We equip parts factories and warehouses with transport systems. Our customers move cart trains between store and line, mostly with hired drivers, and drivers are scarce. We need an autonomous tow tractor that couples, pulls and releases a train by itself, without marks on the floor. A standing driver must be able to take over at any moment, and the train must also come off when power has failed. It works indoors at 5 to 40 °C on dry concrete, beside people.

The carts and charging stations exist and stay as they are. Shifts include much waiting. Our service staff work on site with hand tools and a small hoist.

The maker is a builder of industrial trucks. It machines, welds, cuts, paints and assembles, and has regular suppliers for castings, forgings, pressings, gears, extrusions, plastics, rubber, printing and electronics.

| Need | Target or limit |
|---|---|
| Volume | 150 a year |
| Works cost, without software | at most €18,000 |
| Towed load | 5,000 kg on the carts' own wheels |
| Drawbar pull, short-term | 4,000 N |
| Speed, level, full train | at least 6 km/h |
| Length × width × height, driving itself | at most 2,050 × 1,100 × 2,050 mm |
| Outer turning radius | at most 1,750 mm |
| Floor clearance | at least 40 mm |
| Mass | at most 1,400 kg |
| Energy | 24 V; 8 h at a mean of 600 W |
| Drawbar eye | 70 mm outside, 20 to 30 mm thick, for a 25 mm pin, 345 mm above the floor |
| Charging station | 100 A; two contacts 20 mm wide, 72 mm apart, 232 mm up, on the right |
| Stopping error at the station | at most 10 mm |
| Driver | 1,200 N on the standing place; 900 N if thrown against a handhold or control |
| Safety | ISO 3691-4 |

The designer's answer:

**1. What the train asks of one tyre**

At 2% rolling resistance, a 1,400 kg tractor with 5,000 kg behind it needs 6,400 × 9.81 × 0.02 = 1,260 N on the level. Starting needs the 4,000 N pull. So the motor is rated for the first load and peaks for the second.

**2. One wheel drives and steers**

- Two driven rear wheels would gain load as the train pulls, but need a second motor, reducer, brake and inverter. The cost aim decides for one steered driving wheel in front and two plain wheels behind.
- The wheelbase is 1,270 mm. With ±90° of steering the tractor turns about the middle of its rear axle, and the bumper's nose sweeps 1,570 mm.
- The motor stands upright. Lying beside the 80 mm wheel, motor and brake (296 mm) would reach 336 mm from the steering axis and need a 670 mm opening in a body 810 mm wide.

**3. Weight where the grip is**

- The front bulkhead is 50 mm steel plate, about 278 kg at y = 235 mm, which puts 227 kg on the drive wheel. Two 50 mm slabs under the battery, 168 kg, add 112 kg. Plain plate is the cheapest ballast, and the bulkhead also carries the electrics.
- Five more slabs of the same plate, 112 kg, are welded under the shelves beside the steered unit, at y = 40 mm, and add 108 kg. Three hang on the left and two on the right, where the charging lugs need the room below.
- About 860 kg then rests on the drive wheel, an estimate to be weighed. The pull lifts off 4,000 × 345 / 1,270 = 1,090 N, and the wheel must also push the tractor itself with about 275 N. So 4,000 N needs a friction of 4,275 / 7,350 = 0.58. Without the five slabs it would need 0.68, and at 0.6 the wheel would slip near 3,600 N. The tyre is therefore rubber.

**4. From motor to floor**

- A 3 kW induction motor gives 8.5 Nm rated and 25 Nm peak. A helical pair (19:104) and a spiral bevel pair (9:47) make 28.6:1. At 94% efficiency the 300 mm wheel gets 228 Nm rated and 672 Nm peak: 1,520 N and 4,480 N at the tread. A pair of 20:103 would give 4,210 N and, less 275 N for the tractor itself, leave only 3,935 N for the train.
- At 3,420 rpm the tractor runs at 1.88 m/s, or 6.8 km/h.
- Bevel shaft and wheel shaft each run in two tapered roller bearings set by shims. The gear case is sand cast in ductile iron: it has an oil room with two crossing axes, and one pattern serves many years at 150 castings a year.
- A 32 Nm spring brake on the motor holds 915 Nm at the wheel, more than the tyre can grip.

**5. Steering under a standing load**

- Turning the tyre on the spot takes about 0.7 × 8,440 N × 80 mm / 4 = 118 Nm. A 750 W servo with 105:1 gives 214 Nm rated, 339 Nm peak and 90°/s.
- The slewing ring's bore is 176 mm and the motor 172 mm, so the motor lifts out through it.
- An encoder with its own pinion reads the ring, independent of the steering motor.
- Motor leads hang in a free arch 0.58 m long that ends over the steering axis. Full lock only twists them, by 155° a metre.

**6. A frame cut from plate**

The frame is S235, laser or plasma cut, folded and welded. Castings or pressings of this size would need tools that 150 frames a year don't repay. Faces that need accuracy sit on separate machined plates, so the welded frame needs no milling. The large front cover is vacuum formed in 4 mm ABS, on one tool, for the same reason.

**7. A hitch that knows whether it is shut**

- Two 20 mm jaws stand 50 mm apart, and a V between them leads the eye under a 24.8 mm pin. With the eye midway, the pin bends with 4,000 × 70 / 4 = 70 Nm, or 47 MPa.
- A 500 N actuator lifts the pin by a fork under its collar. The collar only rests on the fork, so a knob lifts the pin by hand too.
- A spring-locked bolt enters the pin's deep groove only when the pin is home, and its contacts report that. A lever draws the bolt without power.

**8. The standing driver**

- The tiller steers through an angle sensor, so no linkage crosses the steered unit. A 900 N push at the top of the grips, 555 mm above the upper bearing's face, puts 120 MPa into the hollow 35 mm spindle. Over bearings 60 mm apart it loads the upper one with 9.3 kN of its 15.3 kN.
- The tiller's swivel stops at 40° to each side. There the lowered grips reach about 450 mm from the middle, which leaves almost 50 mm for the hands inside the bumper. At 90° the tiller would reach 570 mm, 70 mm beyond the bumper, and could crush a hand against a rack. The steering drive therefore turns the wheel 2.25 times as far as the tiller.
- The platform stands on four rubber mounts and lands on steel blocks after 5 mm. Its presence switch trips at 1 mm.

**9. Seeing people and seeing the hall**

Safety scanners on both front corners and under the hitch watch the floor. The navigation lidar stands on a rear arch, where it looks over the tiller and most carts; at ankle height, parked pallets would hide the walls it steers by.

**10. Energy in short sips**

- Eight 200 Ah lithium iron phosphate cells hold 5.1 kWh. Lead-acid would add useful weight, but takes 100 A at short stops badly.
- The peak is 410 A for traction, 60 A for steering and 10 A for the rest. Copper bars of 60 mm² carry these 480 A at 8 A/mm² for a minute, the 50 mm² leads at 9.6. Whether the slow 250 A fuse lasts that long must be read from its curve.
- The charging pads are 56 mm long, so a 20 mm contact has 18 mm to spare each way. A diode keeps them dead.

**Bought complete:** motors, brake, slewing ring, bevel set, bearings, actuator, lock, scanners, lidar, cells, drives and safety controller.

**Order of assembly**

1. Weld, drill and paint the frame; bolt in the ballast; add bumper and rear wheels.
2. Build the drive unit on a bench, fitting the bevel mesh's shims before the side cover is shut. Lower it in and fix it with six M12 bolts.
3. Fit the controller plate. Build the battery, joining its plus pole last, and slide it in from the left.
4. Fit the deck with tiller and rail, then platform, backrest, hitch and arch.
5. Plug the rear leads through the hatch, then fit lid, side panels and front cover.

**Service without a pit**

- The front cover lifts 20 mm and comes off forwards; its lamps stay plugged in up to 350 mm away.
- The arch comes off as one piece, since its leads part at three couplers.

**Check against the brief**

| Target | Verdict |
|---|---|
| Volume | met: cutting, folding, welding and vacuum forming suit it; the small mouldings spread their tools over few pieces |
| Cost | not costed: quotes must be set against the €18,000 before release; single drive, plate frame, plate ballast and formed cover serve it |
| Towed load, speed | met: 1,520 N rated against 1,260 N, at 6.8 km/h |
| Pull 4,000 N | not shown yet: 4,480 N at the tread less 275 N for the tractor itself leaves 4,205 N, and at a friction of 0.6 the wheel slips near (0.6 × 8,440 − 275) / (1 + 0.6 × 345 / 1,270) = 4,120 N. That is only 3% to spare on estimates, so wheel load, friction and pull are still to be measured; if they fall short, ballast must move forward |
| Size | met: 1,845 × 997 × 1,850 mm |
| Turning radius | met: 1,570 mm |
| Floor clearance | met: 50 mm on new tyres, which may lose 10 mm to wear and squash |
| Mass | to be weighed: 1,400 kg planned; the pieces add up to about 1,377 kg, which leaves 23 kg for oil and cables |
| Energy | not shown even new and warm: 4.8 of 5.1 kWh leaves 6% for the battery manager's reserve; missed at 5 °C without charging, as the cells give about a tenth less, 4.6 kWh; and once they are also down to 80%, 26 minutes at the station's 100 A, taken from the waits, must bring the missing 1.1 kWh. Whether cells that cold may take 100 A is to be checked; if not, they need a heater |
| Drawbar eye | met: the 50 mm gap, centred 345 mm up, takes 30 mm; the V fits 70 mm, and the pin is 24.8 mm |
| Charging contacts | position met: 72 mm apart, 232 mm up, on the right; heating at 100 A to be tested, since an 18 mm screw head takes the middle of each pad |
| Stopping error | to be tested |
| Driver's loads | to be tested, the plastic tiller head above all |
| ISO 3691-4 | to be tested, once performance levels and scanner fields are worked out |
| Work at 40 °C | not shown: heat in motor, battery and electronics is to be worked out |
| Takeover; release without power | controls, lever and knob are fitted; to be tested on the move and with a tight drawbar |

**Weak spots still open**

- A 5% ramp with a full train takes all of the motor's peak. The buyer must say whether there are any.
- Towing 5 t without pause empties the battery in under two hours, at 2.5 kW from the motor's shaft plus electrical losses. The longest such run is also to be asked.
- Only the drive wheel brakes. At a friction of 0.6 it gives 5,060 N, so on the level a full train needs 2.2 m from top speed once the brake bites, and the scanners' fields must allow for that and for the way run before.
- Since the wheel turns 2.25 times as far as the tiller, a small movement of the hands steers more. Whether drivers hold a straight line with that ratio at 6.8 km/h is to be tried before release.

design.py (build123d, millimetres) builds the pieces and their assembly, and ends with product, the parts list, where each made piece names the folder of its shop programs. Its other words: bodies: what moves as one, the first standing still; joins: how the copies of a body hold; joints: a tree, each at 0 in the pose drawn; stops: copies that meet at the end of a range; loops: pins that close a linkage; couples: gears, screws, belts and cables; followers: pushed along until they touch; rolls: how it runs on the floor; springs: their two ends; cables: drawn only; order: each copy with the way it comes from, and how far; show: about six seconds of the product at work; along: threaded on before the wire is fixed; carries: the load of its use; yearly: how many are made in a year; spec: the ratings, loads, sizes and flows of such a product; drives: what moves each axis; tools: tool points with their payload; tolerances: datums, sizes and fits that matter, by piece. Part 1 of 6:

FILE: design.py
"""Autonomous stand-on tow tractor for 5,000 kg.

The steering axis stands at x = y = 0 and the tractor drives toward -y, so +x is its left side.
Frame plates and covers have the tractor's origin; the pieces of a joint have that joint's.
"""

import math
from functools import cache
from typing import NamedTuple

from build123d import *


UP, DOWN, LEFT, RIGHT, REAR, FRONT = (0, 0, 1), (0, 0, -1), (1, 0, 0), (-1, 0, 0), (0, 1, 0), (0, -1, 0)
CUT = Mode.SUBTRACT
PITCH = {3: 0.5, 4: 0.7, 5: 0.8, 6: 1, 8: 1.25, 10: 1.5, 12: 1.75, 16: 2}
CLEARANCE = {2.9: 3.4, 3: 3.4, 3.5: 4, 4: 4.5, 4.8: 5.5, 5: 5.5, 6: 6.6, 8: 9, 10: 11, 12: 13.5, 16: 17.5}
CAP_HEAD = {3: 5.5, 4: 7, 5: 8.5, 6: 10, 8: 13, 10: 16, 12: 18}
BUTTON_HEAD = {4: 7.6, 5: 9.5, 6: 10.5, 8: 14, 10: 17.5}
HEX_HEAD = {6: (10, 4), 8: (13, 5.3), 10: (16, 6.4), 12: (18, 7.5), 16: (24, 10)}
SOCKET = {3: 2.5, 4: 3, 5: 4, 6: 5, 8: 6, 10: 8, 12: 10}
GRIP_FIT, SLIP_FIT, WASHER = 0.025, 0.02, (6.4, 12, 1.6)  # what a bearing's housing bore is under size, or over size where its standing ring slides in; ISO 7089 M6
CAP, BUTTON, HEX, SUNK, GRUB, TAPPING = "ISO4762", "ISO7380", "ISO4017", "ISO10642", "ISO4026", "TAPPING"


def sin(degrees):
    return math.sin(math.radians(degrees))


def cos(degrees):
    return math.cos(math.radians(degrees))


def tan(degrees):
    return math.tan(math.radians(degrees))


def at(x=0, y=0, z=0, way=UP, across=None):
    """A place whose z points along way."""
    return Plane(origin=(x, y, z), z_dir=way, x_dir=across or (REAR if abs(way[0]) == 1 else LEFT if way[0] == 0 else None)).location


def level(points, z=0, way=UP):
    return [at(x, y, z, way) for x, y in points]


def around(radius, angles, x=0, y=0):
    return [(x + radius * cos(a), y + radius * sin(a)) for a in angles]


def spaced(count, first=0):
    return [first + 360 * k / count for k in range(count)]


def grid(xs, ys):
    return [(x, y) for x in xs for y in ys]


def four(x, y):
    return grid((-x, x), (-y, y))


def both(points):
    """The left half of an outline, then its mirror image, backward."""
    return [*points, *[(-p[0], *p[1:]) for p in reversed(points) if p[0]]]


def flanks(x, points):
    """Places on both sides of the tractor that face outward, or inward if x is negative."""
    return [at(side * x, y, z, (side, 0, 0)) for side in (1, -1) for y, z in points]


class Screws(NamedTuple):
    """A set of like screws. Each place lies under a head; frames repeats the set in the tractor."""
    name: str
    kind: str
    m: float
    length: float
    grip: float
    places: list
    frames: list = [Location()]

    def within(self, *frames):
        return self._replace(places=[f * p for f in frames for p in self.places], frames=[Location()])

    @property
    def under_washers(self):
        """The same holes, from the faces that the washers lie on."""
        return self._replace(places=[p * Pos(0, 0, -WASHER[2]) for p in self.places], grip=self.grip - WASHER[2])

    @property
    def fitted(self):
        return self.within(*self.frames)


# ---------------------------------------------------------------- overall sizes
LENGTH, WIDTH, HEIGHT, GROUND_GAP = 1845, 997, 1850, 50
HALF, NOSE, CORNER_Y, CORNER_R = 405, -215, -34, 130
BUMPER_NOSE = -300
TAIL = BUMPER_NOSE + LENGTH

# ---------------------------------------------------------------- frame
FLOOR_T, LEDGE, LEDGE_END = 15, 30, 58
FLOOR_TOP = GROUND_GAP + FLOOR_T
WELL_D = 390  # room for the steered unit
SKIRT_T, SKIRT_TOP = 6, 300
SKIRT_PATH = both([(HALF, 210), (HALF, -123, 119), (0, -279, 879)])[::-1]
RECESS_X, RECESS_Y, RECESS_TOP, CANOPY_T, RECESS_WALL_T = 156, 80, 191, 6, 5
RECESS_FROM, RECESS_TO = Vector(147, -195), Vector(398, 96)
CANOPY = [(330, -190, 60), (405, -205, 25), (452, -160, 25), (445, -70, 60)]
RECESS_CABLE, SMALL_PORT = (270, 130), 20  # cable way: along the wall and height, diameter
CHEEK_FRONT, CHEEK_TOP = -41, 912
BAY_FRONT, BAY_REAR, BAY_HALF, BAY_TOP = 210, 590, 402, 955
BULKHEAD_T, WALL_T, BAY_FLANGE = 50, 6, 552  # the thick front bulkhead loads the drive wheel
BAY_SCREW_Y = BAY_FRONT + 11
SILL_T, SILL_FRONT, SILL_TOP = 20, 62, 150
VENT, VENT_D, VENT_W, VENT_PITCH = (75, 435), 108, 8, 16
STOP_BUTTON, START_BUTTONS, BUTTON_HOLE = (150, 820), [(150, 735), (150, 660)], 22.3
POWER_PORT, SIGNAL_PORT, PORT_D = (-348, 690), (348, 778), 63  # cable ways in the bulkhead
HARNESS_X, HARNESS_Z, HARNESS_D, HOUSING_PORT_X = 358, 98, 40, 150  # cable ways under the platform
SHELF_T, SHELF_X, SHELF_FRONT, SHELF_PORT, SHELF_PORT_D = 25, 202, -120, (345, 172), 40
VENT_NOTCH = (355, VENT[0] - 63, VENT[0] + 63)  # the shelves leave room for the fan and its air
SLAB_T, SLABS, SLAB_HALF, SLAB_Y = 50, 2, 340, (266, 582)  # ballast, for the grip of the drive wheel
SLAB_TOP = FLOOR_TOP + SLABS * SLAB_T
FRONT_SLAB_R = 205  # more ballast hangs under the shelves, 6 mm clear of the steered unit's swing, and leaves room for fan and cables
FRONT_SLAB = [(100, BAY_FRONT), (100, 170), (165, -145), (265, -145), (320, -120), (385, -41), (385, 5), (320, 5, 10), (320, BAY_FRONT)]

# ---------------------------------------------------------------- rear wheels and housing
WHEELBASE, TRACK, REAR_TYRE_D, REAR_HUB_D, TYRE_W = 1270, 780, 230, 190, 80
REAR_Z = REAR_TYRE_D / 2
BOX_FRONT, BOX_REAR, BOX_TOP, FENDER_T, FENDER_R = 1135, 1470, 250, 4, 8
BOX_IN, BOX_OUT, WHEEL_WALL_T, GUARD_T, GUARD_FOOT = 342, 438, 12, 8, 80
FENDER_PATH = [(BOX_REAR, 130), (BOX_REAR, BOX_TOP), (1195, BOX_TOP), (BOX_FRONT, 170), (BOX_FRONT, GROUND_GAP)]
BOX_X = BOX_IN - WHEEL_WALL_T
REAR_BEARING, REAR_BEARING_Z, AXLE_HOLE = (30, 62, 16), 22, 30  # 6206
HOUSING_HALF, HOUSING_FRONT, HOUSING_BACK, HOUSING_TOP, NICHE_Y = 395, 1228, 1460, 1142, 1385
HOUSING_SIDE, HOUSING_CORNER, NICHE_MOUTH, NICHE_HALF = 1340, 320, 290, 215
ROOF_T, ROOF_HALF, ROOF_SLOPE = 3, 325, 1.2
TOW_T, TOW_HALF, TOW_TOP = 20, 150, 470
TOW_Y = HOUSING_BACK - WALL_T
HATCH_HALF, HATCH_Z, HATCH_LAP, HATCH_T = 170, (160, 700), 20, 2  # opens the rear housing for its cables
PLATFORM_Z, PLATFORM_T, MAT_T, MOUNT = 125, 5, 8, (40, 60, 8)
PLATFORM = both([(400, 595, 10), (400, 1130, 10), (325, 1130, 10), (325, 1222, 10), (283, 1222, 10), (208, 1378, 10)])
MAT_HOLE, MAT_PITCH = 20, 80  # drain holes
PRESENCE = Pos(0, 900, FLOOR_TOP)
DOWN_STOP, PLATFORM_TRAVEL = (80, 15), 5  # the platform lands on four blocks while its switch still has 3 mm to go
DOWN_STOPS = [*[PRESENCE * Pos(0, y) for y in (-40, 40)], *[Pos(x, 920, FLOOR_TOP) * Rot(0, 0, 90) for x in (-385, 385)]]

# ---------------------------------------------------------------- bumper and scanners
BUMPER_T, EDGE_W, EDGE_H, BUMPER_CORNER_Y, BUMPER_CORNER_R = 15, 25, 30, -155, 70
BUMPER_TOP = FLOOR_TOP + BUMPER_T
SCANNER, SCANNER_W, SCANNER_H, BRACKET_T = (388, -141), 60, 86, 3
TONGUE_HALF, TONGUE_END, TOW_PORT_D = 65, TAIL - 3, 30  # the floor carries a third scanner under the hitch
REAR_SCANNER, SCANNER_PLUG_Z = Pos(0, TAIL - 40, FLOOR_TOP) * Rot(0, 0, 180), 50
SCANNERS = [*[Pos(side * SCANNER[0], SCANNER[1], BUMPER_TOP) * Rot(0, 0, side * 45) for side in (1, -1)], REAR_SCANNER]
TOW_PORT = at(0, TOW_Y, FLOOR_TOP + SCANNER_PLUG_Z, REAR)
CHARGE = at(-HALF, 100, 232, RIGHT)
CHARGE_BLOCK, CONTACT, CONTACT_X, CONTACT_SUNK, CONTACT_SINK = (190, 60, 50), (56, 36, 8), 36, 3, 18
SLEEVE_HOLE, SLEEVE_COLLAR, LUG_T, CONE_WASHER = 16, (24, 12), 2, (8.4, 18, 2)

# ---------------------------------------------------------------- covers
COVER_BACK, COVER_T, COVER_TOP, COVER_R, COVER_DRAFT = -42, 4, 962, 28, 1.5
LIP_ROWS = [(260, 0), (336, 0), (364, 6), (378, 0)]  # height, inset
BELLY_ROWS = [(378, NOSE, CORNER_R), (500, -214, 129), (620, -208, 125), (740, -194, 116), (840, -175, 104), (900, -160, 95), (COVER_TOP - COVER_R, -150, 89)]  # height, nose, corner
PANEL_DEPTH, PANEL_Y, PANEL_FOOT, PANEL_HEAD, PANEL_R = 6, -203, (130, 590), (245, 925), (20, 82)
RIDGE_R, VALLEY_R = 9, 5  # blends of the formed cover, outside
SHELL_T, DRAFT, BOND = 3, 1.2, 0.2  # mouldings: wall, draft, glue line
INSIDE_R, SHUT_OFF = SHELL_T / 2, 3.5  # their inside corners, and the lean of edges where cavity and core shut on each other
CAP_FOOT, CAP_HALF, CAP_BACK = (231, 856), 268, -8
EAR_X, EAR_Y, EAR_L, HOOK_X, HOOK_W = 335, 84, 250, 170, 50
EAR_BLEND = 50  # the cover's rear edge sweeps into the ears
DECK_T, DECK_TOP, DECK_R, DECK_FOOT = 6, 958, 18, 850
LID_T, LID_FOOT, DOOR_T = 3, 915, 3
DOOR_Y, DOOR_Z, PULL_AT, PULL, PULL_T = (212, 580), (152, 953), (440, 610), (130, 60, 20), 2.5
PULL_R = PULL_T / 2  # inside corners; the one under the flange centres the pull in its window
LENS_W, LENS_H, LENS_T, LAMP_BOARD = 50, 205, 16, (26, 160)
GASKET_T, LENS_RIM = 1.5, 1  # the lens squeezes its foam gasket by a third
GATE_ROOM = 1  # the gasket ends short of the lens's tips, on one of which the gate's stub stands
GASKET_WINDOW = (LAMP_BOARD[0] + 2, LAMP_BOARD[1] + 2, 3)
BOARD_T, BOARD_CORNER, BOARD_HOLE = 1.6, 2, 3.2
LAMP_AT, LAMP_TURN, LAMP_LEAN, LAMP_HOLE = (357, -117, 720), 40, 2, 16
LAMPS = [Pos(side * LAMP_AT[0], *LAMP_AT[1:]) * Rot(0, 0, side * LAMP_TURN) * Rot(-LAMP_LEAN, 0, 0) * at(way=FRONT) for side in (1, -1)]
HANDLE, HANDLE_SPAN, HANDLE_H = Pos(-238, 330, DECK_TOP), 120, 62
SELECTORS = [(130, 340), (290, 390)]
RIDER_STOP, REAR_STOP = Pos(-190, 545, DECK_TOP), at(200, HOUSING_BACK, 800, REAR)
ANTENNA_AT, ANTENNA_STUD = Pos(-150, 440, DECK_TOP), 16
RAIL, RAIL_WALL, RAIL_Y, RAIL_Z, RAIL_HALF, LEG_T = 40, 2, -56, 1165, 265, 40
RAIL_LEG = [(-78, 1187, 4), (-34, 1187, 8), (8, 1110, 80), (125, 1048, 50), (135, DECK_TOP), (66, DECK_TOP), (62, 992, 40), (-78, 1143, 10)]  # the tiller on its lower stop passes 25 mm above it

# ---------------------------------------------------------------- backrest and arch
PAD_PLATE_T, PAD_TAB = 3, 730
PAD_Y = NICHE_Y - PAD_PLATE_T
PAD_ROWS = [(780, 170, 10), (795, 188, 42), (840, 200, 62), (950, 204, 75), (1060, 199, 73), (1160, 180, 62), (1240, 152, 50), (1270, 139, 36), (1282, 130, 10)]  # height, half width, depth
PAD_PANEL = (92, 1030, 1190, 52)  # half width, from, to, depth left
HOOP_D, HOOP_R, STRUT_X, STRUT_T = 22, 66, 145, 12
HOOP_Y = HOUSING_BACK + HOOP_D / 2
STRAP_Z, STRAP, PAD_STUD = 1220, (40, 6), (6, 14)  # two studs hold the backrest's top to a strap between the hoop's struts
PAD_STUDS = [at(x, NICHE_Y, STRAP_Z, REAR) for x in (-100, 100)]
STRAP_SEATS = [p * Pos(0, 0, STRAP[1]) for p in PAD_STUDS]
HOOP = both([(297, 990), (297, 1135, HOOP_R), (248, 1335, HOOP_R)])
POST, POST_WALL, POST_X, POST_Y, STAY_T = 20, 2, 411, 1450, 6
POST_IN, POST_OUT = POST_X - POST / 2, POST_X + POST / 2
BAR, BAR_WALL, BAR_Z = 15, 1.5, (1381, 1603)
BOW_T, STRIP_T, BOW_TOP, BOW_TOP_R, BOW_SOFFIT, BOW_SOFFIT_R = 3, 2, 1800, 740, 1722, 960
POST_TOP = round(BOW_TOP - BOW_TOP_R + math.sqrt((BOW_TOP_R - STRIP_T) ** 2 - POST_OUT ** 2) - 1)
STAY_Z, WEB_Z, STAY_FRONT = (945, 1040), (BOX_TOP, 770), 1232
BRACE_ANGLE, BRACE_TOP, BRACE_L = 32, 1310, 345
ARCH_BOX_X, ARCH_BOX_D, ARCH_BOX_T = 3, 50, 2
ARCH_BOX_Z = (BAR_Z[0] + BAR / 2, BAR_Z[1] - BAR / 2)
DISPLAY, DISPLAY_SIZE = at(190, POST_Y - ARCH_BOX_D / 2, sum(BAR_Z) / 2, FRONT), (250, 160)
POST_ENTRY, POST_EXIT, POST_SLOT, POST_MITRE = 400, 1440, (40, 12), 45  # the slots let moulded M8 plugs turn into the posts
BEACON_Z, BEACON_HOLE, BOW_PORT = 1545, 10.5, (-60, 1760)
CHAMFER_PORT, COUPLER_Z, COUPLER_D = 0.65, (330, 300), 12  # where in the housing's slanted walls the arch's leads plug in
LIDAR, LIDAR_SIZE, PEDESTAL_T, LEVEL_H = Pos(0, POST_Y, BOW_TOP), (114, 102), 4, 4
LIDAR_SOCKET = at(0, LIDAR_SIZE[1] / 2, PEDESTAL_T + LEVEL_H + 9, REAR)

# ---------------------------------------------------------------- traction, all
DRIVE_TYRE_D, DRIVE_HUB_D = 300, 250
AXLE_Z = DRIVE_TYRE_D / 2
AXLE = at(0, 0, AXLE_Z, LEFT, UP)
MODULE, HELIX, MOTOR_TEETH, WHEEL_TEETH, HELICAL_SHIFT, BACKLASH = 1.5, 14, 19, 104, 0.4, 0.12
OFFSET = round(MODULE * (MOTOR_TEETH + WHEEL_TEETH) / 2 / cos(HELIX))
# At the motor's peak the bevel teeth carry 10.1 kN: about 1,310 MPa on the flanks and 415 MPa at the root.
BEVEL_MODULE, BEVEL_TEETH, CROWN_TEETH, BEVEL_SHIFT, BEVEL_FACE = 3.5, 9, 47, 0.4, 27
GEAR_Z, GEAR_W, MOTOR_PINION_W = 338, 22, 26
BEVEL_SHAFT, CROWN = Pos(-OFFSET, 0, 0) * Rot(0, 0, 180), at(-OFFSET, 0, AXLE_Z, RIGHT, UP)
TRAY_R, LOBE_R, RIM, CASE_FOOT, CASE_FLOOR, CASE_TOP, CASE_DRAFT = 112, 102, 18, 306, 317, 355, 1.5
DRUM_R, CHAMBER_R, SNOUT_R, NECK, NECK_WALL = AXLE_Z - GROUND_GAP, 87, 45, (45, 80), 9
CASE_FACE, SNOUT_END, SPIGOT_D, SPIGOT_L, LEAD_IN = -141, 6, 172, 8, 1
INNER_BEARING, OUTER_BEARING, TOP_BEARING, SEAL = (40, 68, 19), (30, 55, 17), (25, 47, 15), (48, 62, 8)  # 32008, 32006, 32005
LOWER_BEARING, CUP_WAY, SEAL_LIP = INNER_BEARING, 74, 57  # the cored way to both large cups; the shoulder between the wheel's cup and its seal
INNER_X, OUTER_X, LOWER_Z, LOWER_BORE = -28, -137, 246, 60
CROWN_X, CROWN_BORE, CROWN_HUB, HELICAL_BORE, FLANGE_X, FLANGE_D, PILOT_D, WEB_T = (-131, -70), 38, 70, 30, (10, 22), 116, 60, 13
# The helical wheel is shrunk on at 180 C, and its key only backs the fit: it holds 520 Nm against the brake's 175.
# The crown wheel slides on an involute spline and is centred on its tips, so that it comes off for shimming; the brake's 915 Nm put 21 MPa on the flanks.
CROWN_SEAT, HELICAL_SEAT = CROWN_BORE - 0.02, HELICAL_BORE + 0.045
SPLINE_MODULE, SPLINE_TEETH, SPLINE_PLAY, SPLINE_END, HOB_NECK = 1, 36, 0.04, -80, (33.3, -75, -62)  # the hob runs out in the neck: diameter, from, to
PULLER_R, GREASE_ROOM, NILOS_T = 42, 4, 0.3  # the top bearing stands above the oil: it is packed with grease, which a Nilos ring keeps in
SHAFT_END = OUTER_X - OUTER_BEARING[2]
GEAR_LID_T, LID_R, LID_LOBE_R, RING_SEAT = 24, 136, 104, 3
LID_TOP = CASE_TOP + GEAR_LID_T
MOTOR_D, MOTOR_TOP, MOTOR_SPIGOT, MOTOR_SHAFT, BRAKE_D, BRAKE_H = 172, 620, 95, 15, 116, 55
MOTOR_FLANGE, MOTOR_BOLT_R, MOTOR_FLUTE = 12, 79, 16  # bolted from above, so that the motor lifts out through the slewing ring
BRAKE_TOP = MOTOR_TOP + BRAKE_H
TERMINALS = around(72, (150, 180, 210))
DOWEL_D, DOWEL_IN, DOWEL_POSITION = 10, 16, 0.04
LID_DOWELS = [*around(TRAY_R - RIM / 2, [25]), *around(LOBE_R - RIM / 2, [225], -OFFSET)]
BREATHER, FILLER_WAY, PLUG_M, STOP_R, DRAIN = (-153, 0), 40, 10, 172, (-72, 0)  # the filler is reached through the drive plate
LEVEL_PLUG = Rot(0, 0, -90 - math.degrees(math.asin((TRAY_R - LOBE_R) / OFFSET))) * at(TRAY_R, -OFFSET / 2, GEAR_Z, LEFT)  # in the front flank, above the skirt
KEYS = {15: (5, 5, 3), 20: (6, 6, 3.5), 30: (8, 7, 4)}  # DIN 6885: shaft to width, height, depth in the shaft
SHIM_T = 0.5  # shims are chosen once the cups are seated: two set the bevel pair's mesh, two the end play of the taper bearings
KEY_L, MOTOR_KEY_L = 20, 22

# ---------------------------------------------------------------- steering, all
RING_MODULE, RING_TEETH, PINION_TEETH, PINION_SHIFT, PINION_BORE, PLANETARY = 2.5, 112, 16, 0.3, 20, 15
CENTRES = RING_MODULE * (RING_TEETH + PINION_TEETH) / 2
RING_Z, RING_H, RING_BORE, RING_PILOT, RACE_D = LID_TOP - RING_SEAT, 36, 176, 186, 230
RING_SPIGOT = RACE_D - 0.05
PINION_Z, PINION_H = RING_Z + 8, 29  # at full lock the gear lid passes 2 mm under the pinions' screws
PINION_KEY_Z = PINION_Z + 14
PLATE_Z, PLATE_T, RACE_SEAT = RING_Z + RING_H + 4, 25, (234, 1)  # the race lies on a milled face
PLATE_TOP = PLATE_Z + PLATE_T
DRIVE_PLATE = both([(120, -184, 10), (245, -120, 10), (245, 190, 10)])
PLATE_DOWELS = [(-220, -10), (220, 120)]
STEER_MOTOR, STEER_SPIGOT = Pos(CENTRES, 0, 0), 80
ENCODER = Rot(0, 0, -12 * 360 / RING_TEETH) * STEER_MOTOR
BLOCK_D, BLOCK_H, BLOCK_SPIGOT, ENCODER_BEARING, KEEPER_T = 80, 36, 50, (15, 32, 9), 4  # 6002
BLOCK_TOP = PLATE_TOP + BLOCK_H
ENCODER_CLIP_Z = BLOCK_TOP - 0.2  # end play under the keeper, so that it seats on the block and not on the bearings
ENCODER_SEAT = ENCODER_CLIP_Z - 2 * ENCODER_BEARING[2]
ENCODER_Z = BLOCK_TOP + 10
LOOP_T, LOOP_X, LOOP_Z, LOOP_TOP, LOOP_R = 4, -267, (768, 633), 920, 100  # the motor's leads arch from a clamp over the axis to one on the right shelf
LEAD_CLAMP, PHASE_D, SIGNAL_D = (36, 76, 25), 12, 5
LEAD_CLAMPS = [Pos(0, 0, LOOP_Z[0]), Pos(LOOP_X, 0, LOOP_Z[1]) * Rot(0, 0, 180)]
PHASE_LANES, SIGNAL_LANES = grid([-7], (15, 0, -15)), grid([9], (13.5, 4.5, -4.5, -13.5))

# ---------------------------------------------------------------- tiller
TILLER_Y, HINGE_Z, LEAN, SWING, SWIVEL_RANGE = 55, 1045, 11, 50, 40  # the tiller comes down to 61 degrees from upright; its 40 degrees aside turn the wheel by 90, and keep hands inside the bumper
SWIVEL = Pos(0, TILLER_Y, 0)
HINGE = SWIVEL * Pos(0, 0, HINGE_Z)
ARM = HINGE * Rot(-LEAN, 0, 0)
# A rider thrown against the grips with 900 N puts 120 MPa into the spindle and 9.3 kN on its top bearing, which bears 15.3.
TILLER_BEARING, BARREL_D, BARREL_FLANGE, BARREL_TOP, BARREL_FOOT, BEARING_GAP = (35, 72, 17), 86, 124, 972, 885, 43  # 6207
SPINDLE_TAIL, SPINDLE_SHOULDER, SPINDLE_FILLET = 25, 44, 1
LOWER_SEAT = BARREL_TOP - 2 * TILLER_BEARING[2] - BEARING_GAP
YOKE_Z, SPINDLE_FOOT, SPINDLE_BORE, YOKE_D, PEG_D, PEG_R, PEG_L = (986, 998), BARREL_FOOT - 47, 12, 120, 12, 50, 24
PEG_ANGLE = SWIVEL_RANGE + 2 * math.degrees(math.asin(PEG_D / 2 / PEG_R))
PEGS, YOKE_PEG = around(PEG_R, (-90 - PEG_ANGLE, -90 + PEG_ANGLE)), (0, -PEG_R)
FRICTION_D, FRICTION_T, PRESSURE_T, WAVE_T, CIRCLIP = 48, 3, 2, 2, (23.9, 32, 1.2)
PRESSURE_Z, SPINDLE_FLAT, FLAT_TOP = BARREL_FOOT - FRICTION_T - PRESSURE_T, 11.5, BARREL_FOOT - 1
CIRCLIP_Z, SENSOR_Z = PRESSURE_Z - WAVE_T - CIRCLIP[2], (BARREL_FOOT - 37, BARREL_FOOT - 19)
ARM_W, ARM_D, ARM_WALL, ARM_ENDS, ARM_SLOT = 70, 50, 4, (-34, 335), (24, 180)
ARM_MITRE, ARM_PORT_D, ARM_PORT_Z = 60, 25, 368  # the arm's top is sawn aslant, so its rear wall runs on into the head; the leads pass a port in it
ARM_TIP = ARM_ENDS[1] + ARM_D * tan(ARM_MITRE)
NUT_PLATE = (58, 37, 5)
EAR_IN, EAR_T, PIN_D, BOSS_D, BUSH = 36, 5, 14, 25, (14, 16, 15)
EAR_OUT = EAR_IN + EAR_T
GAS_CRANK, GAS_TOP, GAS_HOLE, SLEEVE_L, END_PLAY = 38, 250, 8.2, 27, 0.5
STOP_BAR, STOP_REACH, BUFFER, BUFFER_X = (30, 25), 54, (20, 15, 6), 23  # at each end the arm lands on two buffers
BUFFER_SINK, BUFFER_SUNK, ROD_NOTCH = 22, 13, 14  # they stand 2 mm out of their bar, which stops the arm 1.7 degrees further on
STOP_BARS = [HINGE * Rot(-lean, 0, 0) * at(0, side * (ARM_D / 2 + BUFFER[1]), STOP_REACH, (0, -side, 0)) for lean, side in ((LEAN, -1), (LEAN + SWING, 1))]
ZONE_R, ZONE_D, ZONE_L, ZONE_WINDOW = 26, 8, 30, 12  # a switch in the arm's tail loses the ear in the first and last 8 degrees, which brakes
ZONE_SWITCH, ZONE_WINDOWS = at(ARM_W / 2, 0, -ZONE_R, LEFT), around(ZONE_R, (-85 - LEAN, -95 - LEAN - SWING))
GAS_FOOT = around(GAS_CRANK, [-LEAN - SWING / 2])[0]
GAS_FROM, GAS_TO = (HINGE * Pos(0, *GAS_FOOT)).position, (ARM * Pos(0, 0, GAS_TOP)).position
GAS, GAS_L = at(*GAS_FROM, tuple(GAS_TO - GAS_FROM)), (GAS_TO - GAS_FROM).length
SHROUD_ROWS = [(961, 75, -75, 75, 73), (992, 69, -70, 69, 62), (1020, 59, -60, 58, 36), (1050, 50, -50, 40, 18), (1088, 47, -47, 30, 12)]  # height, half width, front, rear, corner
HEAD_HALF, HEAD_FOOT, HEAD_TOP, HEAD_BACK, NECK_SEAM, NECK_FOOT, NECK_TOP = 44, 293, 574, 124, 20, 330, 348
HEAD_FACE = [(285, -31, 8), (302, -31, 9), (320, -31, 10), (355, -26, 14), (390, -14, 17), (490, 27, 18), (584, 58, 18)]  # height, y, corner
HEAD_REAR = [(285, 28, 8), (315, 42, 10), (346, 105, 12), (360, 119, 15), *[(z, HEAD_BACK, 18) for z in (375, 480, 584)]]
GRIP_D, GRIP_Y = 27, 93
HEAD_SCREW_X, HEAD_ROWS = 23, (306, 327)  # the screws that hold the head on the arm
TIP_ROW, TIP_BOSS, TIP_PILOT, TIP_CORE = 405, 11, 4, 26  # two more hold it to the arm's tip, in cored bosses
TIP_RIB_Y, TIP_RIB_T, TIP_RIB_PITCH, RIB_DRAFT = 10, 2, 8, 0.5  # a pair of ribs ties those bosses to the flanks
HEAD_FLANK = 1.25  # the flanks carry the grips, and are this many walls thick
GRIP_PLAY = 0.6  # the four inner bosses set the shells to each other; the two far out in the grips have this much more room
GRIP_PATH = [(30, 510), (165, 500, 55), (208, 425, 45), (160, 366, 45), (30, 362)]
WING, WING_T = both([(140, 364), (168, 388, 12), (84, 452, 40), (30, 462)]), 22
THROTTLE, THROTTLE_SQUARE, THROTTLE_HOLE, THROTTLE_RANGE = Pos(0, GRIP_Y, 546), 8, 12.5, 25
THUMB, THUMB_X, THUMB_W = [(0, 46, 9), (-16, 14, 20), (-58, -6, 6), (-40, -19, 7), (0, -15, 30), (40, -19, 7), (58, -6, 6), (16, 14, 20)], 46, 34
BOSS_Y = GRIP_Y + 16
TILLER_BOARD, TILLER_BOARD_SIZE = at(0, BOSS_Y, 434, FRONT), (52, 80)
HORN_BUTTON, BELLY = at(0, HEAD_BACK, 505, REAR), Pos(0, GRIP_Y, HEAD_TOP + 0.5)

# ---------------------------------------------------------------- hitch, all
HITCH_Z, JAW_GAP, JAW_T, JAW_R, JAW_HALF, JAW_BEVEL, HITCH_T, HITCH_HALF, HITCH_BORE, LIFT = 345, 50, 20, 30, 42, 6, 12, 92, 25, 90
HITCH_PIN_D = HITCH_BORE - 0.2
HITCH_Y = TAIL - JAW_R
HITCH = Pos(0, HITCH_Y, 0)
JAW_Z = (HITCH_Z - (JAW_GAP + JAW_T) / 2, HITCH_Z + (JAW_GAP + JAW_T) / 2)
EYE_D, VEE, VEE_GAP = 70, 65, 14  # a V of that half angle leads the drawbar's eye, 20 to 30 thick, under the pin
LATCH_Z, LATCH_D, LATCH_NECK, LATCH_STROKE, LATCH_X, LATCH_FOOT = 500, 10, 15, 8, (-66, -18), 7  # the lock's bolt goes right in only when the pin is home
CATCH_NECK, BOLT_COLLAR, COLLAR_X = 20, (32, 4), -79  # in a shallower groove it holds the pin up, and its contacts stay open
LEVER_X, LEVER_Z, LEVER_TOP, LEVER_Y, LEVER_T, LEVER_HOLE = -65, 830, 1160, -14, 8, 12  # pressed toward the knob, the lever draws the bolt without power
LEVER = HITCH * at(LEVER_X, LEVER_Y, LEVER_Z, REAR)
LEVER_SWING = round(math.degrees(math.atan(LATCH_STROKE / (LEVER_Z - LATCH_Z))), 2)
FORK_Z, FORK_T, COLLAR_T, ACTUATOR_X, ACTUATOR_TOP = 530, 10, 8, 62, 368
COLLAR_Z = FORK_Z + FORK_T
SPRING_WIRE, SPRING_D, SPRING_COILS, SPRING_FREE, SPRING_L = 2, 26, 24, 240, 185
GUIDE_Z, GUIDE_T, ROD_D, ROD_IN, KNOB_Z = (COLLAR_Z + COLLAR_T + SPRING_L, 1080), 5, 10, 18, 1125
PIN_TRAVEL = LIFT + 3  # the actuator reaches its end switch before the pin its stop
PIN_TIP, PIN_TOP = JAW_Z[0] - JAW_T / 2 - 15, GUIDE_Z[0] - PIN_TRAVEL
# The light sensor sees an eye 9 to 19 mm away, pushed or pulled, on the lower jaw or in the middle; it is blind beyond 25, where the pin stands.
DRAWBAR, SENSOR_D, SENSOR_PITCH = at(0, HOUSING_BACK + HITCH_T, HITCH_Z - 8, REAR), 12, 1
HOOD_T, HOOD_HALF, HOOD_FLANGE, HOOD_Z, ACTUATOR_PORT, LATCH_PORT = 2, 100, 130, (400, 975), 951, 575

# ---------------------------------------------------------------- battery and electrics, all
BATTERY = Pos(0, sum(SLAB_Y) / 2, SLAB_TOP)
PACK_HALF, PACK_W, PACK_H, PACK_T, PACK_R, PACK_END, PACK_LID_T = 335, 240, 180, 6, 8, 290, 2
CELL, CELLS, LINER_T, POLE_Y, POLE_H, BUSBAR_T = (54, 174, 207), 8, 1, 62, 4, 2
CELL_PITCH, CELL_Z, LINER_W = CELL[0] + LINER_T, PACK_T + LINER_T, CELL[1] + 6
CELL_AT, STACK_HALF = [CELL_PITCH * (k - (CELLS - 1) / 2) for k in range(CELLS)], (CELLS * CELL_PITCH + LINER_T) / 2
CLAMP_T, CLAMP_HALF, CLAMP_SET, TIE_M, TIE_L, TIES = 6, 106, 6, 6, 480, grid((-95, 95), (50, 160))  # four rods press the stack with 3 kN
POLE_TOP = CELL_Z + CELL[2] + POLE_H
CLAMPS = [Rot(0, 0, turn) * Pos(STACK_HALF, 0, PACK_T) for turn in (0, 180)]
PACK_TOP = 335
BRIDGE_T, BRIDGE_HALF, BRIDGE_Z = 4, 150, (116, 250)  # over the cells, it carries fuse and manager with their studs up
BAR_W, BAR_END, POLE_WASHER = 30, 14, (6.4, 14, 1.5)  # all copper bars are 2 x 30, and lie under conical washers
LUG_REACH, LUG_AXIS, FUSE_PITCH, STUD_D, STUD_SEAT, STUD_H = 38, 7.5, 60, 8, 6, 20
GLAND_D, GLAND_L, DATA_PORT = 25, 28, at(-PACK_END, 85, 290, RIGHT)
PLUG, PLUG_SIZE, POLE_GAP = at(POWER_PORT[0], BAY_FRONT + BULKHEAD_T, 555, REAR, UP), (180, 70, 33), 17  # on the bulkhead, behind the right side panel
PANEL_T, PANEL_HALF, PANEL_Z = 8, 305, (455, 850)
PANEL = at(0, BAY_FRONT - PANEL_T, 0, FRONT)
TRAY_SHELF_Z, TRAY_SHELF_T, TRAY_T, TRAY_SIZE, DAMPER = 718, 3, 5, (560, 290), (20, 20, 6)
TRAY = Pos(0, (BAY_FRONT + BULKHEAD_T + BAY_REAR - WALL_T) / 2, TRAY_SHELF_Z + TRAY_SHELF_T + DAMPER[1] + TRAY_T)
IO_BOARD, IO_BOARD_SIZE, STANDOFF = Pos(185, 760, 10), (190, 120), (5.5, 10, 3)
FAN, HORN = at(SKIRT_T - HALF, *VENT, LEFT), Pos(320, -20, PLATE_Z)


class Unit(NamedTuple):
    """A bought box on a foot plate: where it stands, its sizes, the foot's thickness and its screws' size."""
    place: Location
    w: float
    l: float
    h: float
    foot: float
    m: int

    @property
    def screws(self):
        return level(four(self.w / 2 - 2 * self.m, self.l / 2 - 1.75 * self.m), self.foot)


INVERTER, CONTACTOR, FUSE = Unit(Pos(-205, 570), 155, 212, 70, 10, 6), Unit(Pos(-105, 762), 70, 110, 62, 3, 5), Unit(Pos(-255, 750), 46, 130, 30, 6, 5)
STEER_DRIVE, STEER_FUSE, AUX_FUSE = Unit(Pos(225, 560), 100, 160, 45, 4, 5), FUSE._replace(place=Pos(110, 620)), FUSE._replace(place=Pos(-200, 750))
DIODE = Unit(Pos(-352, 570, -PANEL_T), 70, 130, 28, 4, 5)  # on the bulkhead, which cools it
COMPUTER, SAFETY = Unit(Pos(-140, 0), 170, 250, 62, 3, 4), Unit(Pos(50, -62), 130, 120, 70, 3, 4)
CONVERTER, SWITCH, GYRO = Unit(Pos(50, 75), 130, 110, 38, 3, 4), Unit(Pos(185, -62), 90, 120, 30, 3, 4), Unit(Pos(185, 60), 50, 70, 25, 3, 4)
PACK_FUSE, MANAGER = FUSE._replace(place=Pos(122, FUSE_PITCH / 2 - POLE_Y, BRIDGE_Z[1])), Unit(Pos(-40, 18, BRIDGE_Z[1]), 200, 150, FUSE.h, FUSE.foot, FUSE.m)
FUSE_STUDS, MANAGER_STUDS = [(0, FUSE_PITCH / 2), (0, -FUSE_PITCH / 2)], [(x, FUSE_PITCH - POLE_Y - MANAGER.place.position.Y) for x in (80, -80)]
CONTACTOR_STUDS = [(-18, 18), (18, 18)]


def stud_seat(unit, spot):
    return unit.place * Pos(*spot, unit.h + STUD_SEAT)


PACK_STUDS = [stud_seat(unit, spot) for unit, spots in ((PACK_FUSE, FUSE_STUDS[::-1]), (MANAGER, MANAGER_STUDS)) for spot in spots]  # in the order that the current takes
PANEL_STUDS = [stud_seat(FUSE, FUSE_STUDS[0]), stud_seat(AUX_FUSE, FUSE_STUDS[0]), stud_seat(CONTACTOR, CONTACTOR_STUDS[0])]
END_POLES = [Pos(x, -POLE_Y, POLE_TOP) for x in (CELL_AT[0], CELL_AT[-1])]
PACK_LUGS = [p * Rot(0, 0, 90) for p in (END_POLES[0], PACK_STUDS[-1])]  # minus and plus; each points at its gland
GLANDS = [at(-PACK_END, lug.position.Y, lug.position.Z + LUG_AXIS, RIGHT) for lug in PACK_LUGS]

# ---------------------------------------------------------------- screws
SLAB_WASHER = (13, 30, 6)
SLAB_BOLTS = Screws("Ballast bolt", HEX, 12, 120, SLABS * SLAB_T + SLAB_WASHER[2], level(grid((-280, 280), (SLAB_Y[0] + 20, SLAB_Y[1] - 20)), SLAB_TOP + SLAB_WASHER[2]))
BUMPER_SCREWS = Screws("Bumper screw", BUTTON, 8, 25, BUMPER_T, level(both([(50, -228), (150, -216), (421, 42)]), BUMPER_TOP))
BRACKET_SCREWS = Screws("Scanner bracket screw", BUTTON, 6, 16, BRACKET_T, level([(-42, -6), (42, -6)], BRACKET_T), SCANNERS)
SCANNER_SCREWS = Screws("Scanner screw", CAP, 4, 10, BRACKET_T, [at(x, SCANNER_W / 2 + BRACKET_T, 28, REAR) for x in (-22, 22)], SCANNERS)
CHARGE_SCREWS = Screws("Charge block screw", CAP, 6, 45, 39, level([(-80, 0), (80, 0)], 39), [CHARGE])
CONTACT_TOP = CHARGE_BLOCK[2] - CONTACT_SUNK + CONTACT[2]
CONTACT_SCREWS = Screws("Contact screw", SUNK, 8, 80, CONTACT_TOP, level([(-CONTACT_X, 0), (CONTACT_X, 0)], CONTACT_TOP), [CHARGE])
REAR_WHEELS = [at(side * TRACK / 2, WHEELBASE, REAR_Z, (side, 0, 0)) for side in (1, -1)]
AXLE_HEAD = BOX_OUT + GUARD_T - TRACK / 2
AXLE_SCREWS = Screws("Axle screw", BUTTON, 6, 12, 5, level([(-24, 0), (24, 0)], AXLE_HEAD + 5), REAR_WHEELS)
MOUNTS = level(grid((-280, 280), (660, 1185)), FLOOR_TOP)
PLATFORM_SCREWS = Screws("Platform screw", BUTTON, 8, 16, PLATFORM_T, [Pos(0, 0, MOUNT[1] + PLATFORM_T) * p for p in MOUNTS])
PRESENCE_SCREWS = Screws("Presence switch screw", CAP, 5, 16, 5, level([(-28, 0), (28, 0)], 5), [PRESENCE])
PRESENCE_SETTER = Screws("Presence setting screw", GRUB, 5, 10, 1, level([(0, 0)], MOUNT[1] + PLATFORM_T + 1), [PRESENCE])
DECK_SCREWS = Screws("Deck screw", HEX, 6, 12, DECK_T, flanks(SKIRT_T + DECK_T - HALF, grid((0, 80, 160), [880])))
EAR_SCREWS = Screws("Ear screw", BUTTON, 5, 10, COVER_T, level(four(352, 95), COVER_TOP), [Pos(0, EAR_Y)])
CAP_SCREWS = Screws("Cap screw", BUTTON, 6, 12, SHELL_T + WASHER[2], level([(-200, -24), (200, -24)], DECK_TOP + SHELL_T + WASHER[2]))
RAIL_SCREWS = Screws("Rail screw", CAP, 8, 20, DECK_T, level(both([(RAIL_HALF + LEG_T / 2, y) for y in (80, 121)]), DECK_TOP - DECK_T, DOWN))
LAMP_SCREWS = Screws("Lamp screw", TAPPING, 2.9, 13, COVER_T + BOARD_T, level([(0, -72), (0, 72)], -COVER_T, DOWN), LAMPS)
DOOR_SCREWS = Screws("Side panel screw", BUTTON, 6, 12, DOOR_T, flanks(HALF, grid((BAY_SCREW_Y, 562), (190, 550, 890))))
LID_SCREWS = Screws("Bay lid screw", BUTTON, 6, 12, LID_T, level(grid((-330, 330), [BAY_SCREW_Y]), DECK_TOP))
LID_BACK_SCREWS = Screws("Bay lid back screw", BUTTON, 6, 10, LID_T, [at(x, BAY_REAR + LID_T, 928, REAR) for x in (-330, 0, 330)])
HANDLE_SCREWS = Screws("Handle screw", CAP, 6, 16, LID_T, level(grid((-HANDLE_SPAN / 2, HANDLE_SPAN / 2), [0]), -LID_T, DOWN), [HANDLE])
PAD_SCREWS = Screws("Backrest screw", BUTTON, 6, 10, PAD_PLATE_T, [at(x, PAD_Y, 752, FRONT) for x in (-120, 0, 120)])
HATCH_SCREWS = Screws("Hatch screw", BUTTON, 6, 8, HATCH_T, [at(x, NICHE_Y - HATCH_T, z, FRONT) for x, z in both([(HATCH_HALF + HATCH_LAP / 2, z) for z in (HATCH_Z[0], sum(HATCH_Z) / 2, HATCH_Z[1])])])
HOOP_SCREWS = Screws("Hoop screw", BUTTON, 6, 30, HOOP_D, [at(x, HOUSING_BACK + HOOP_D, z, REAR) for x, z in grid((-HOOP[0][0], HOOP[0][0]), (1015, 1095))])
ARCH_SCREWS = Screws("Arch screw", BUTTON, 6, 12, STAY_T, flanks(POST_IN, [(1305, 970), (1305, 1015), (1285, 320), (1285, 720)]))
DISPLAY_SCREWS = Screws("Display screw", BUTTON, 4, 10, ARCH_BOX_T, level(four(37.5, 37.5), -ARCH_BOX_D, DOWN), [DISPLAY])  # VESA 75
LEVEL_SCREWS = Screws("Levelling screw", CAP, 5, 16, PEDESTAL_T + LEVEL_H, level([(-40, 36), (40, 36), (0, -36)], 0, DOWN), [LIDAR])
CASE_SCREWS = Screws("Gear lid screw", CAP, 8, 30, 13, level([*around(TRAY_R - RIM / 2, (0, 48, -48, 95, -95)), *around(LOBE_R - RIM / 2, (112, 158, -112, -158), -OFFSET)], CASE_TOP + 13))
COVER_SCREWS = Screws("Side cover screw", CAP, 6, 20, 10, level(around(DRUM_R - 6.5, spaced(8, 22.5)), CASE_FACE - 10, DOWN), [AXLE])
WHEEL_BOLTS = Screws("Wheel bolt", HEX, 12, 25, WEB_T, level(around(45, spaced(5)), FLANGE_X[1] + WEB_T), [AXLE])
SHAFT_WASHER, PINION_WASHER, MOTOR_WASHER = (13, 37, 3), (6.4, 26, 2), (6.4, 22, 2)
SHAFT_SCREW = Screws("Wheel shaft screw", HEX, 12, 25, SHAFT_WASHER[2] + 0.5, level([(0, 0)], SHAFT_END - SHAFT_WASHER[2], DOWN), [AXLE])
MOTOR_SCREWS = Screws("Motor screw", CAP, 8, 25, MOTOR_FLANGE, level(around(MOTOR_BOLT_R, spaced(4, 45)), LID_TOP + MOTOR_FLANGE))
MOTOR_END_SCREW = Screws("Motor pinion screw", HEX, 6, 16, MOTOR_WASHER[2] + 0.5, level([(0, 0)], GEAR_Z - MOTOR_PINION_W / 2 - MOTOR_WASHER[2], DOWN))
BRAKE_SCREWS = Screws("Brake screw", CAP, 6, 70, BRAKE_H, level(around(50, spaced(3)), BRAKE_TOP))
TARGET_Z, TARGET_T = BRAKE_TOP + 6, 2
TARGET_SCREW = Screws("Target screw", CAP, 5, 12, TARGET_T, level([(0, 0)], TARGET_Z + TARGET_T))
PICKUP_SCREWS = Screws("Speed sensor screw", CAP, 4, 12, 4, level(around(42, (90, 270)), BRAKE_TOP + 4))
RING_SCREWS = Screws("Outer ring screw", CAP, 8, 40, RING_H - 8, level(around(126, spaced(12, 15)), RING_Z + RING_H - 8))
RACE_SCREWS = Screws("Inner ring screw", CAP, 8, 40, PLATE_T - RACE_SEAT[1], level(around(103, spaced(12, 15)), PLATE_TOP))
PLATE_BOLTS = Screws("Drive plate bolt", CAP, 12, 45, PLATE_T, level(grid((-220, 220), (-95, 75, 165)), PLATE_TOP))
LID_STOP = Screws("Steering stop pin", CAP, 12, 16, 0, level([(-STOP_R, 0)], RING_Z))
STOP_SLEEVE = (13, 20, 24)  # brings the stops' heads down into the pin's way; they meet at 96 degrees
PLATE_STOP_SCREWS = Screws("Steering stop", CAP, 12, 45, STOP_SLEEVE[2], level(around(STOP_R, (-78, 78)), PLATE_Z - STOP_SLEEVE[2], DOWN))
STEER_SCREWS = Screws("Steering motor screw", CAP, 8, 30, 12, level(four(41, 41), PLATE_TOP + 12), [STEER_MOTOR])
PINION_SCREWS = Screws("Pinion screw", HEX, 6, 16, PINION_WASHER[2] + 0.5, level([(0, 0)], PINION_Z - PINION_WASHER[2], DOWN), [STEER_MOTOR, ENCODER])
BLOCK_SCREWS = Screws("Encoder block screw", CAP, 6, 60, BLOCK_H + KEEPER_T, level(around(33, spaced(3)), BLOCK_TOP + KEEPER_T), [ENCODER])
ENCODER_SCREWS = Screws("Encoder screw", CAP, 3, 5, 2, level(around(26, (90, 270)), BLOCK_TOP + KEEPER_T + 2), [ENCODER])
ENCODER_GRUB = Screws("Encoder set screw", GRUB, 3, 6, 0, [at(10.99, 0, ENCODER_Z + 4, LEFT)], [ENCODER])
SENSOR_GRUB = Screws("Sensor set screw", GRUB, 3, 4, 0, [at(0, -SPINDLE_FLAT - 4, SENSOR_Z[0] - 4, FRONT)], [SWIVEL])
BARREL_SCREWS = Screws("Tiller housing screw", CAP, 6, 12, 5, level(around(52, spaced(4)), DECK_TOP + 5), [SWIVEL])
SENSOR_SCREWS = Screws("Tiller sensor screw", CAP, 4, 45, BARREL_FOOT - SENSOR_Z[0], level(around(30, (0, 180)), SENSOR_Z[0], DOWN), [SWIVEL])
SHROUD_SCREWS = Screws("Shroud screw", BUTTON, 5, 8, SHELL_T, flanks(EAR_OUT + SHELL_T, [(-27, -28), (24, -4)]), [HINGE])

HEAD_SCREWS = Screws("Head screw", BUTTON, 5, 12, SHELL_T + ARM_WALL, [at(x, -ARM_D / 2 - SHELL_T, z, FRONT) for x, z in grid((-HEAD_SCREW_X, HEAD_SCREW_X), HEAD_ROWS)], [ARM])
NECK_SCREWS = Screws("Neck screw", TAPPING, 4.8, 22, ARM_WALL, [at(x, ARM_D / 2, TIP_ROW, REAR) for x in (-HEAD_SCREW_X, HEAD_SCREW_X)], [ARM])
SHELL_SCREWS = Screws("Shell screw", TAPPING, 3.5, 9.5, 2.5, [at(x, GRIP_Y + 3.5, z, REAR) for x, z in both([(70, 507), (186.5, 462.5), (80, 408)])], [ARM])
THROTTLE_SCREWS = Screws("Throttle screw", TAPPING, 3.5, 13, 4, [at(x, BOSS_Y - 4, THROTTLE.position.Z, FRONT) for x in (-25, 25)], [ARM])
BELLY_SCREWS = Screws("Belly switch screw", TAPPING, 3.5, 9.5, 2.5, [at(x, 44, 552, FRONT) for x in (-18, 18)], [ARM])
THUMB_SCREWS = Screws("Thumb screw", BUTTON, 4, 12, 4, flanks(THUMB_X + THUMB_W, [(0, 0)]), [ARM * THROTTLE])
TILLER_BOARD_SCREWS = Screws("Tiller board screw", TAPPING, 2.9, 9.5, BOARD_T, level(four(21, 35), BOARD_T), [ARM * TILLER_BOARD])
HITCH_BOLTS = Screws("Hitch bolt", HEX, 16, 40, HITCH_T + WALL_T, [at(x, HOUSING_BACK + HITCH_T, HITCH_Z + z, REAR) for x, z in four(66, 55)])
GUIDES = [HITCH * Pos(0, 0, z) for z in GUIDE_Z]
GUIDE_SCREWS = Screws("Rod guide screw", HEX, 6, 12, GUIDE_T, [at(x, HOUSING_BACK + GUIDE_T - HITCH_Y, 40, REAR) for x in (-18, 18)], GUIDES)
ACTUATOR = HITCH * Pos(ACTUATOR_X, 0, COLLAR_Z)
ACTUATOR_SCREWS = Screws("Actuator screw", CAP, 6, 16, 8, [at(x, HOUSING_BACK + 8 - HITCH_Y, z, REAR) for x, z in grid((-19, 19), (105, 383))], [ACTUATOR])
FORK_SCREW = Screws("Fork screw", CAP, 8, 25, FORK_T, level([(0, 0)], -FORK_T, DOWN), [ACTUATOR])
LATCH = HITCH * Pos(0, 0, LATCH_Z)
LATCH_SCREWS = Screws("Hitch lock screw", CAP, 6, 12, LATCH_FOOT, [at(x, HOUSING_BACK + LATCH_FOOT - HITCH_Y, z, REAR) for x, z in grid((LATCH_X[0] + 9, LATCH_X[1] - 9), (-24, 24))], [LATCH])
LEVER_WASHER, POST_FOOT, POST_END = (6.4, 18, 1.6), HOUSING_BACK - HITCH_Y - LEVER_Y, LEVER_T + 0.4
LEVER_SCREW = Screws("Lock lever screw", CAP, 6, 60, POST_END + LEVER_WASHER[2] - POST_FOOT, level([(0, 0)], POST_END + LEVER_WASHER[2]), [LEVER])
HOOD_SCREWS = Screws("Hood screw", BUTTON, 6, 8, HOOD_T, [at(x, HOUSING_BACK + HOOD_T, z, REAR) for x, z in grid((-117, 117), (500, 880))])
LOCK_SCREWS = Screws("Battery lock screw", HEX, 12, 25, PACK_T, level([(-314, 45), (314, 45)], PACK_T), [BATTERY])
CLAMP_SCREWS = Screws("Cell clamp screw", CAP, 5, 10, CLAMP_T, level(grid([36], (-66, -22, 22, 66)), CLAMP_T), [BATTERY * p for p in CLAMPS])
POLE_GRIP = BUSBAR_T + POLE_WASHER[2]
POLE_SCREWS = Screws("Pole screw", HEX, 6, 12, POLE_GRIP, level(grid(CELL_AT, (-POLE_Y, POLE_Y)), POLE_TOP + POLE_GRIP), [BATTERY])
PACK_LID_SCREWS = Screws("Battery lid screw", BUTTON, 6, 8, PACK_LID_T, [at(x, side * (PACK_W / 2 + PACK_LID_T), PACK_H - 20, (0, side, 0)) for side in (1, -1) for x in (-240, 240)], [BATTERY])
BRIDGE_SCREWS = Screws("Bridge screw", BUTTON, 6, 12, PACK_T, [at(x, side * PACK_W / 2, BRIDGE_Z[0] + 12, (0, side, 0)) for side in (1, -1) for x in (-120, 120)], [BATTERY])
MANAGER_SCREWS = Screws("Manager screw", CAP, 5, 12, FUSE.foot, [u.place * p for u in (MANAGER, PACK_FUSE) for p in u.screws], [BATTERY])
PLUG_SCREWS = Screws("Battery plug screw", CAP, 6, 45, PLUG_SIZE[2], level([(25, 0), (65, 0)], PLUG_SIZE[2]), [PLUG])
PANEL_SCREWS = Screws("Controller plate screw", CAP, 8, 25, PANEL_T, level(both([(98, 475), (288, 834), (292, 690)])), [PANEL])
LOOP_SCREWS = Screws("Cable guide screw", CAP, 8, 20, LOOP_T, level(grid([LOOP_X - 48], (-22, 22)), PLATE_Z + LOOP_T))
MAST_SCREWS = Screws("Motor bracket screw", CAP, 6, 16, LOOP_T, level(grid([76], (-14, 14)), MOTOR_TOP + LOOP_T))
LEAD_SCREWS = Screws("Lead clamp screw", CAP, 6, 40, LEAD_CLAMP[0], [at(-LEAD_CLAMP[0] / 2, y, 0, RIGHT) for y in (-29, 29)], LEAD_CLAMPS)
INVERTER_SCREWS = Screws("Inverter screw", CAP, 6, 16, INVERTER.foot, [INVERTER.place * p for p in INVERTER.screws], [PANEL])
CONTACTOR_SCREWS = Screws("Contactor screw", CAP, 5, 10, CONTACTOR.foot, [CONTACTOR.place * p for p in CONTACTOR.screws], [PANEL])
FUSE_SCREWS = Screws("Fuse holder screw", CAP, 5, 12, FUSE.foot, [u.place * p for u in (FUSE, STEER_FUSE, AUX_FUSE) for p in u.screws], [PANEL])
DIODE_SCREWS = Screws("Charge diode screw", CAP, 5, 12, DIODE.foot, [DIODE.place * p for p in DIODE.screws], [PANEL])
STEER_DRIVE_SCREWS = Screws("Steering drive screw", CAP, 5, 10, STEER_DRIVE.foot, [STEER_DRIVE.place * p for p in STEER_DRIVE.screws], [PANEL])
IO_BOARD_SCREWS = Screws("Interface board screw", CAP, 3, 6, BOARD_T, level([*four(89, 54), (0, -40), (0, 40)], BOARD_T), [PANEL * IO_BOARD])
STANDOFFS = [IO_BOARD * p * Pos(0, 0, -BOARD_T - STANDOFF[1]) for p in IO_BOARD_SCREWS.places]
SHELF_SCREWS = Screws("Tray shelf screw", HEX, 6, 10, TRAY_SHELF_T, [at(x, y, TRAY_SHELF_Z + 32, way) for y, way in ((BAY_FRONT + BULKHEAD_T + TRAY_SHELF_T, REAR), (BAY_REAR - WALL_T - TRAY_SHELF_T, FRONT)) for x in (-200, 200)])
TRAY_SCREWS = Screws("Tray screw", CAP, 6, 12, TRAY_T, level(four(262, 120)), [TRAY])
DAMPERS = [TRAY * p * Pos(0, 0, -TRAY_T - DAMPER[1]) for p in TRAY_SCREWS.places]
UNIT_SCREWS = Screws("Electronics screw", CAP, 4, 8, 3, [u.place * p for u in (COMPUTER, SAFETY, CONVERTER, SWITCH, GYRO) for p in u.screws], [TRAY])
FAN_SCREWS = Screws("Fan screw", BUTTON, 4, 12, SKIRT_T, level(four(52.5, 52.5), -SKIRT_T, DOWN), [FAN])
HORN_SCREW = Screws("Horn screw", HEX, 8, 20, 3, level([(0, 55), (24, 55)], 3), [HORN])
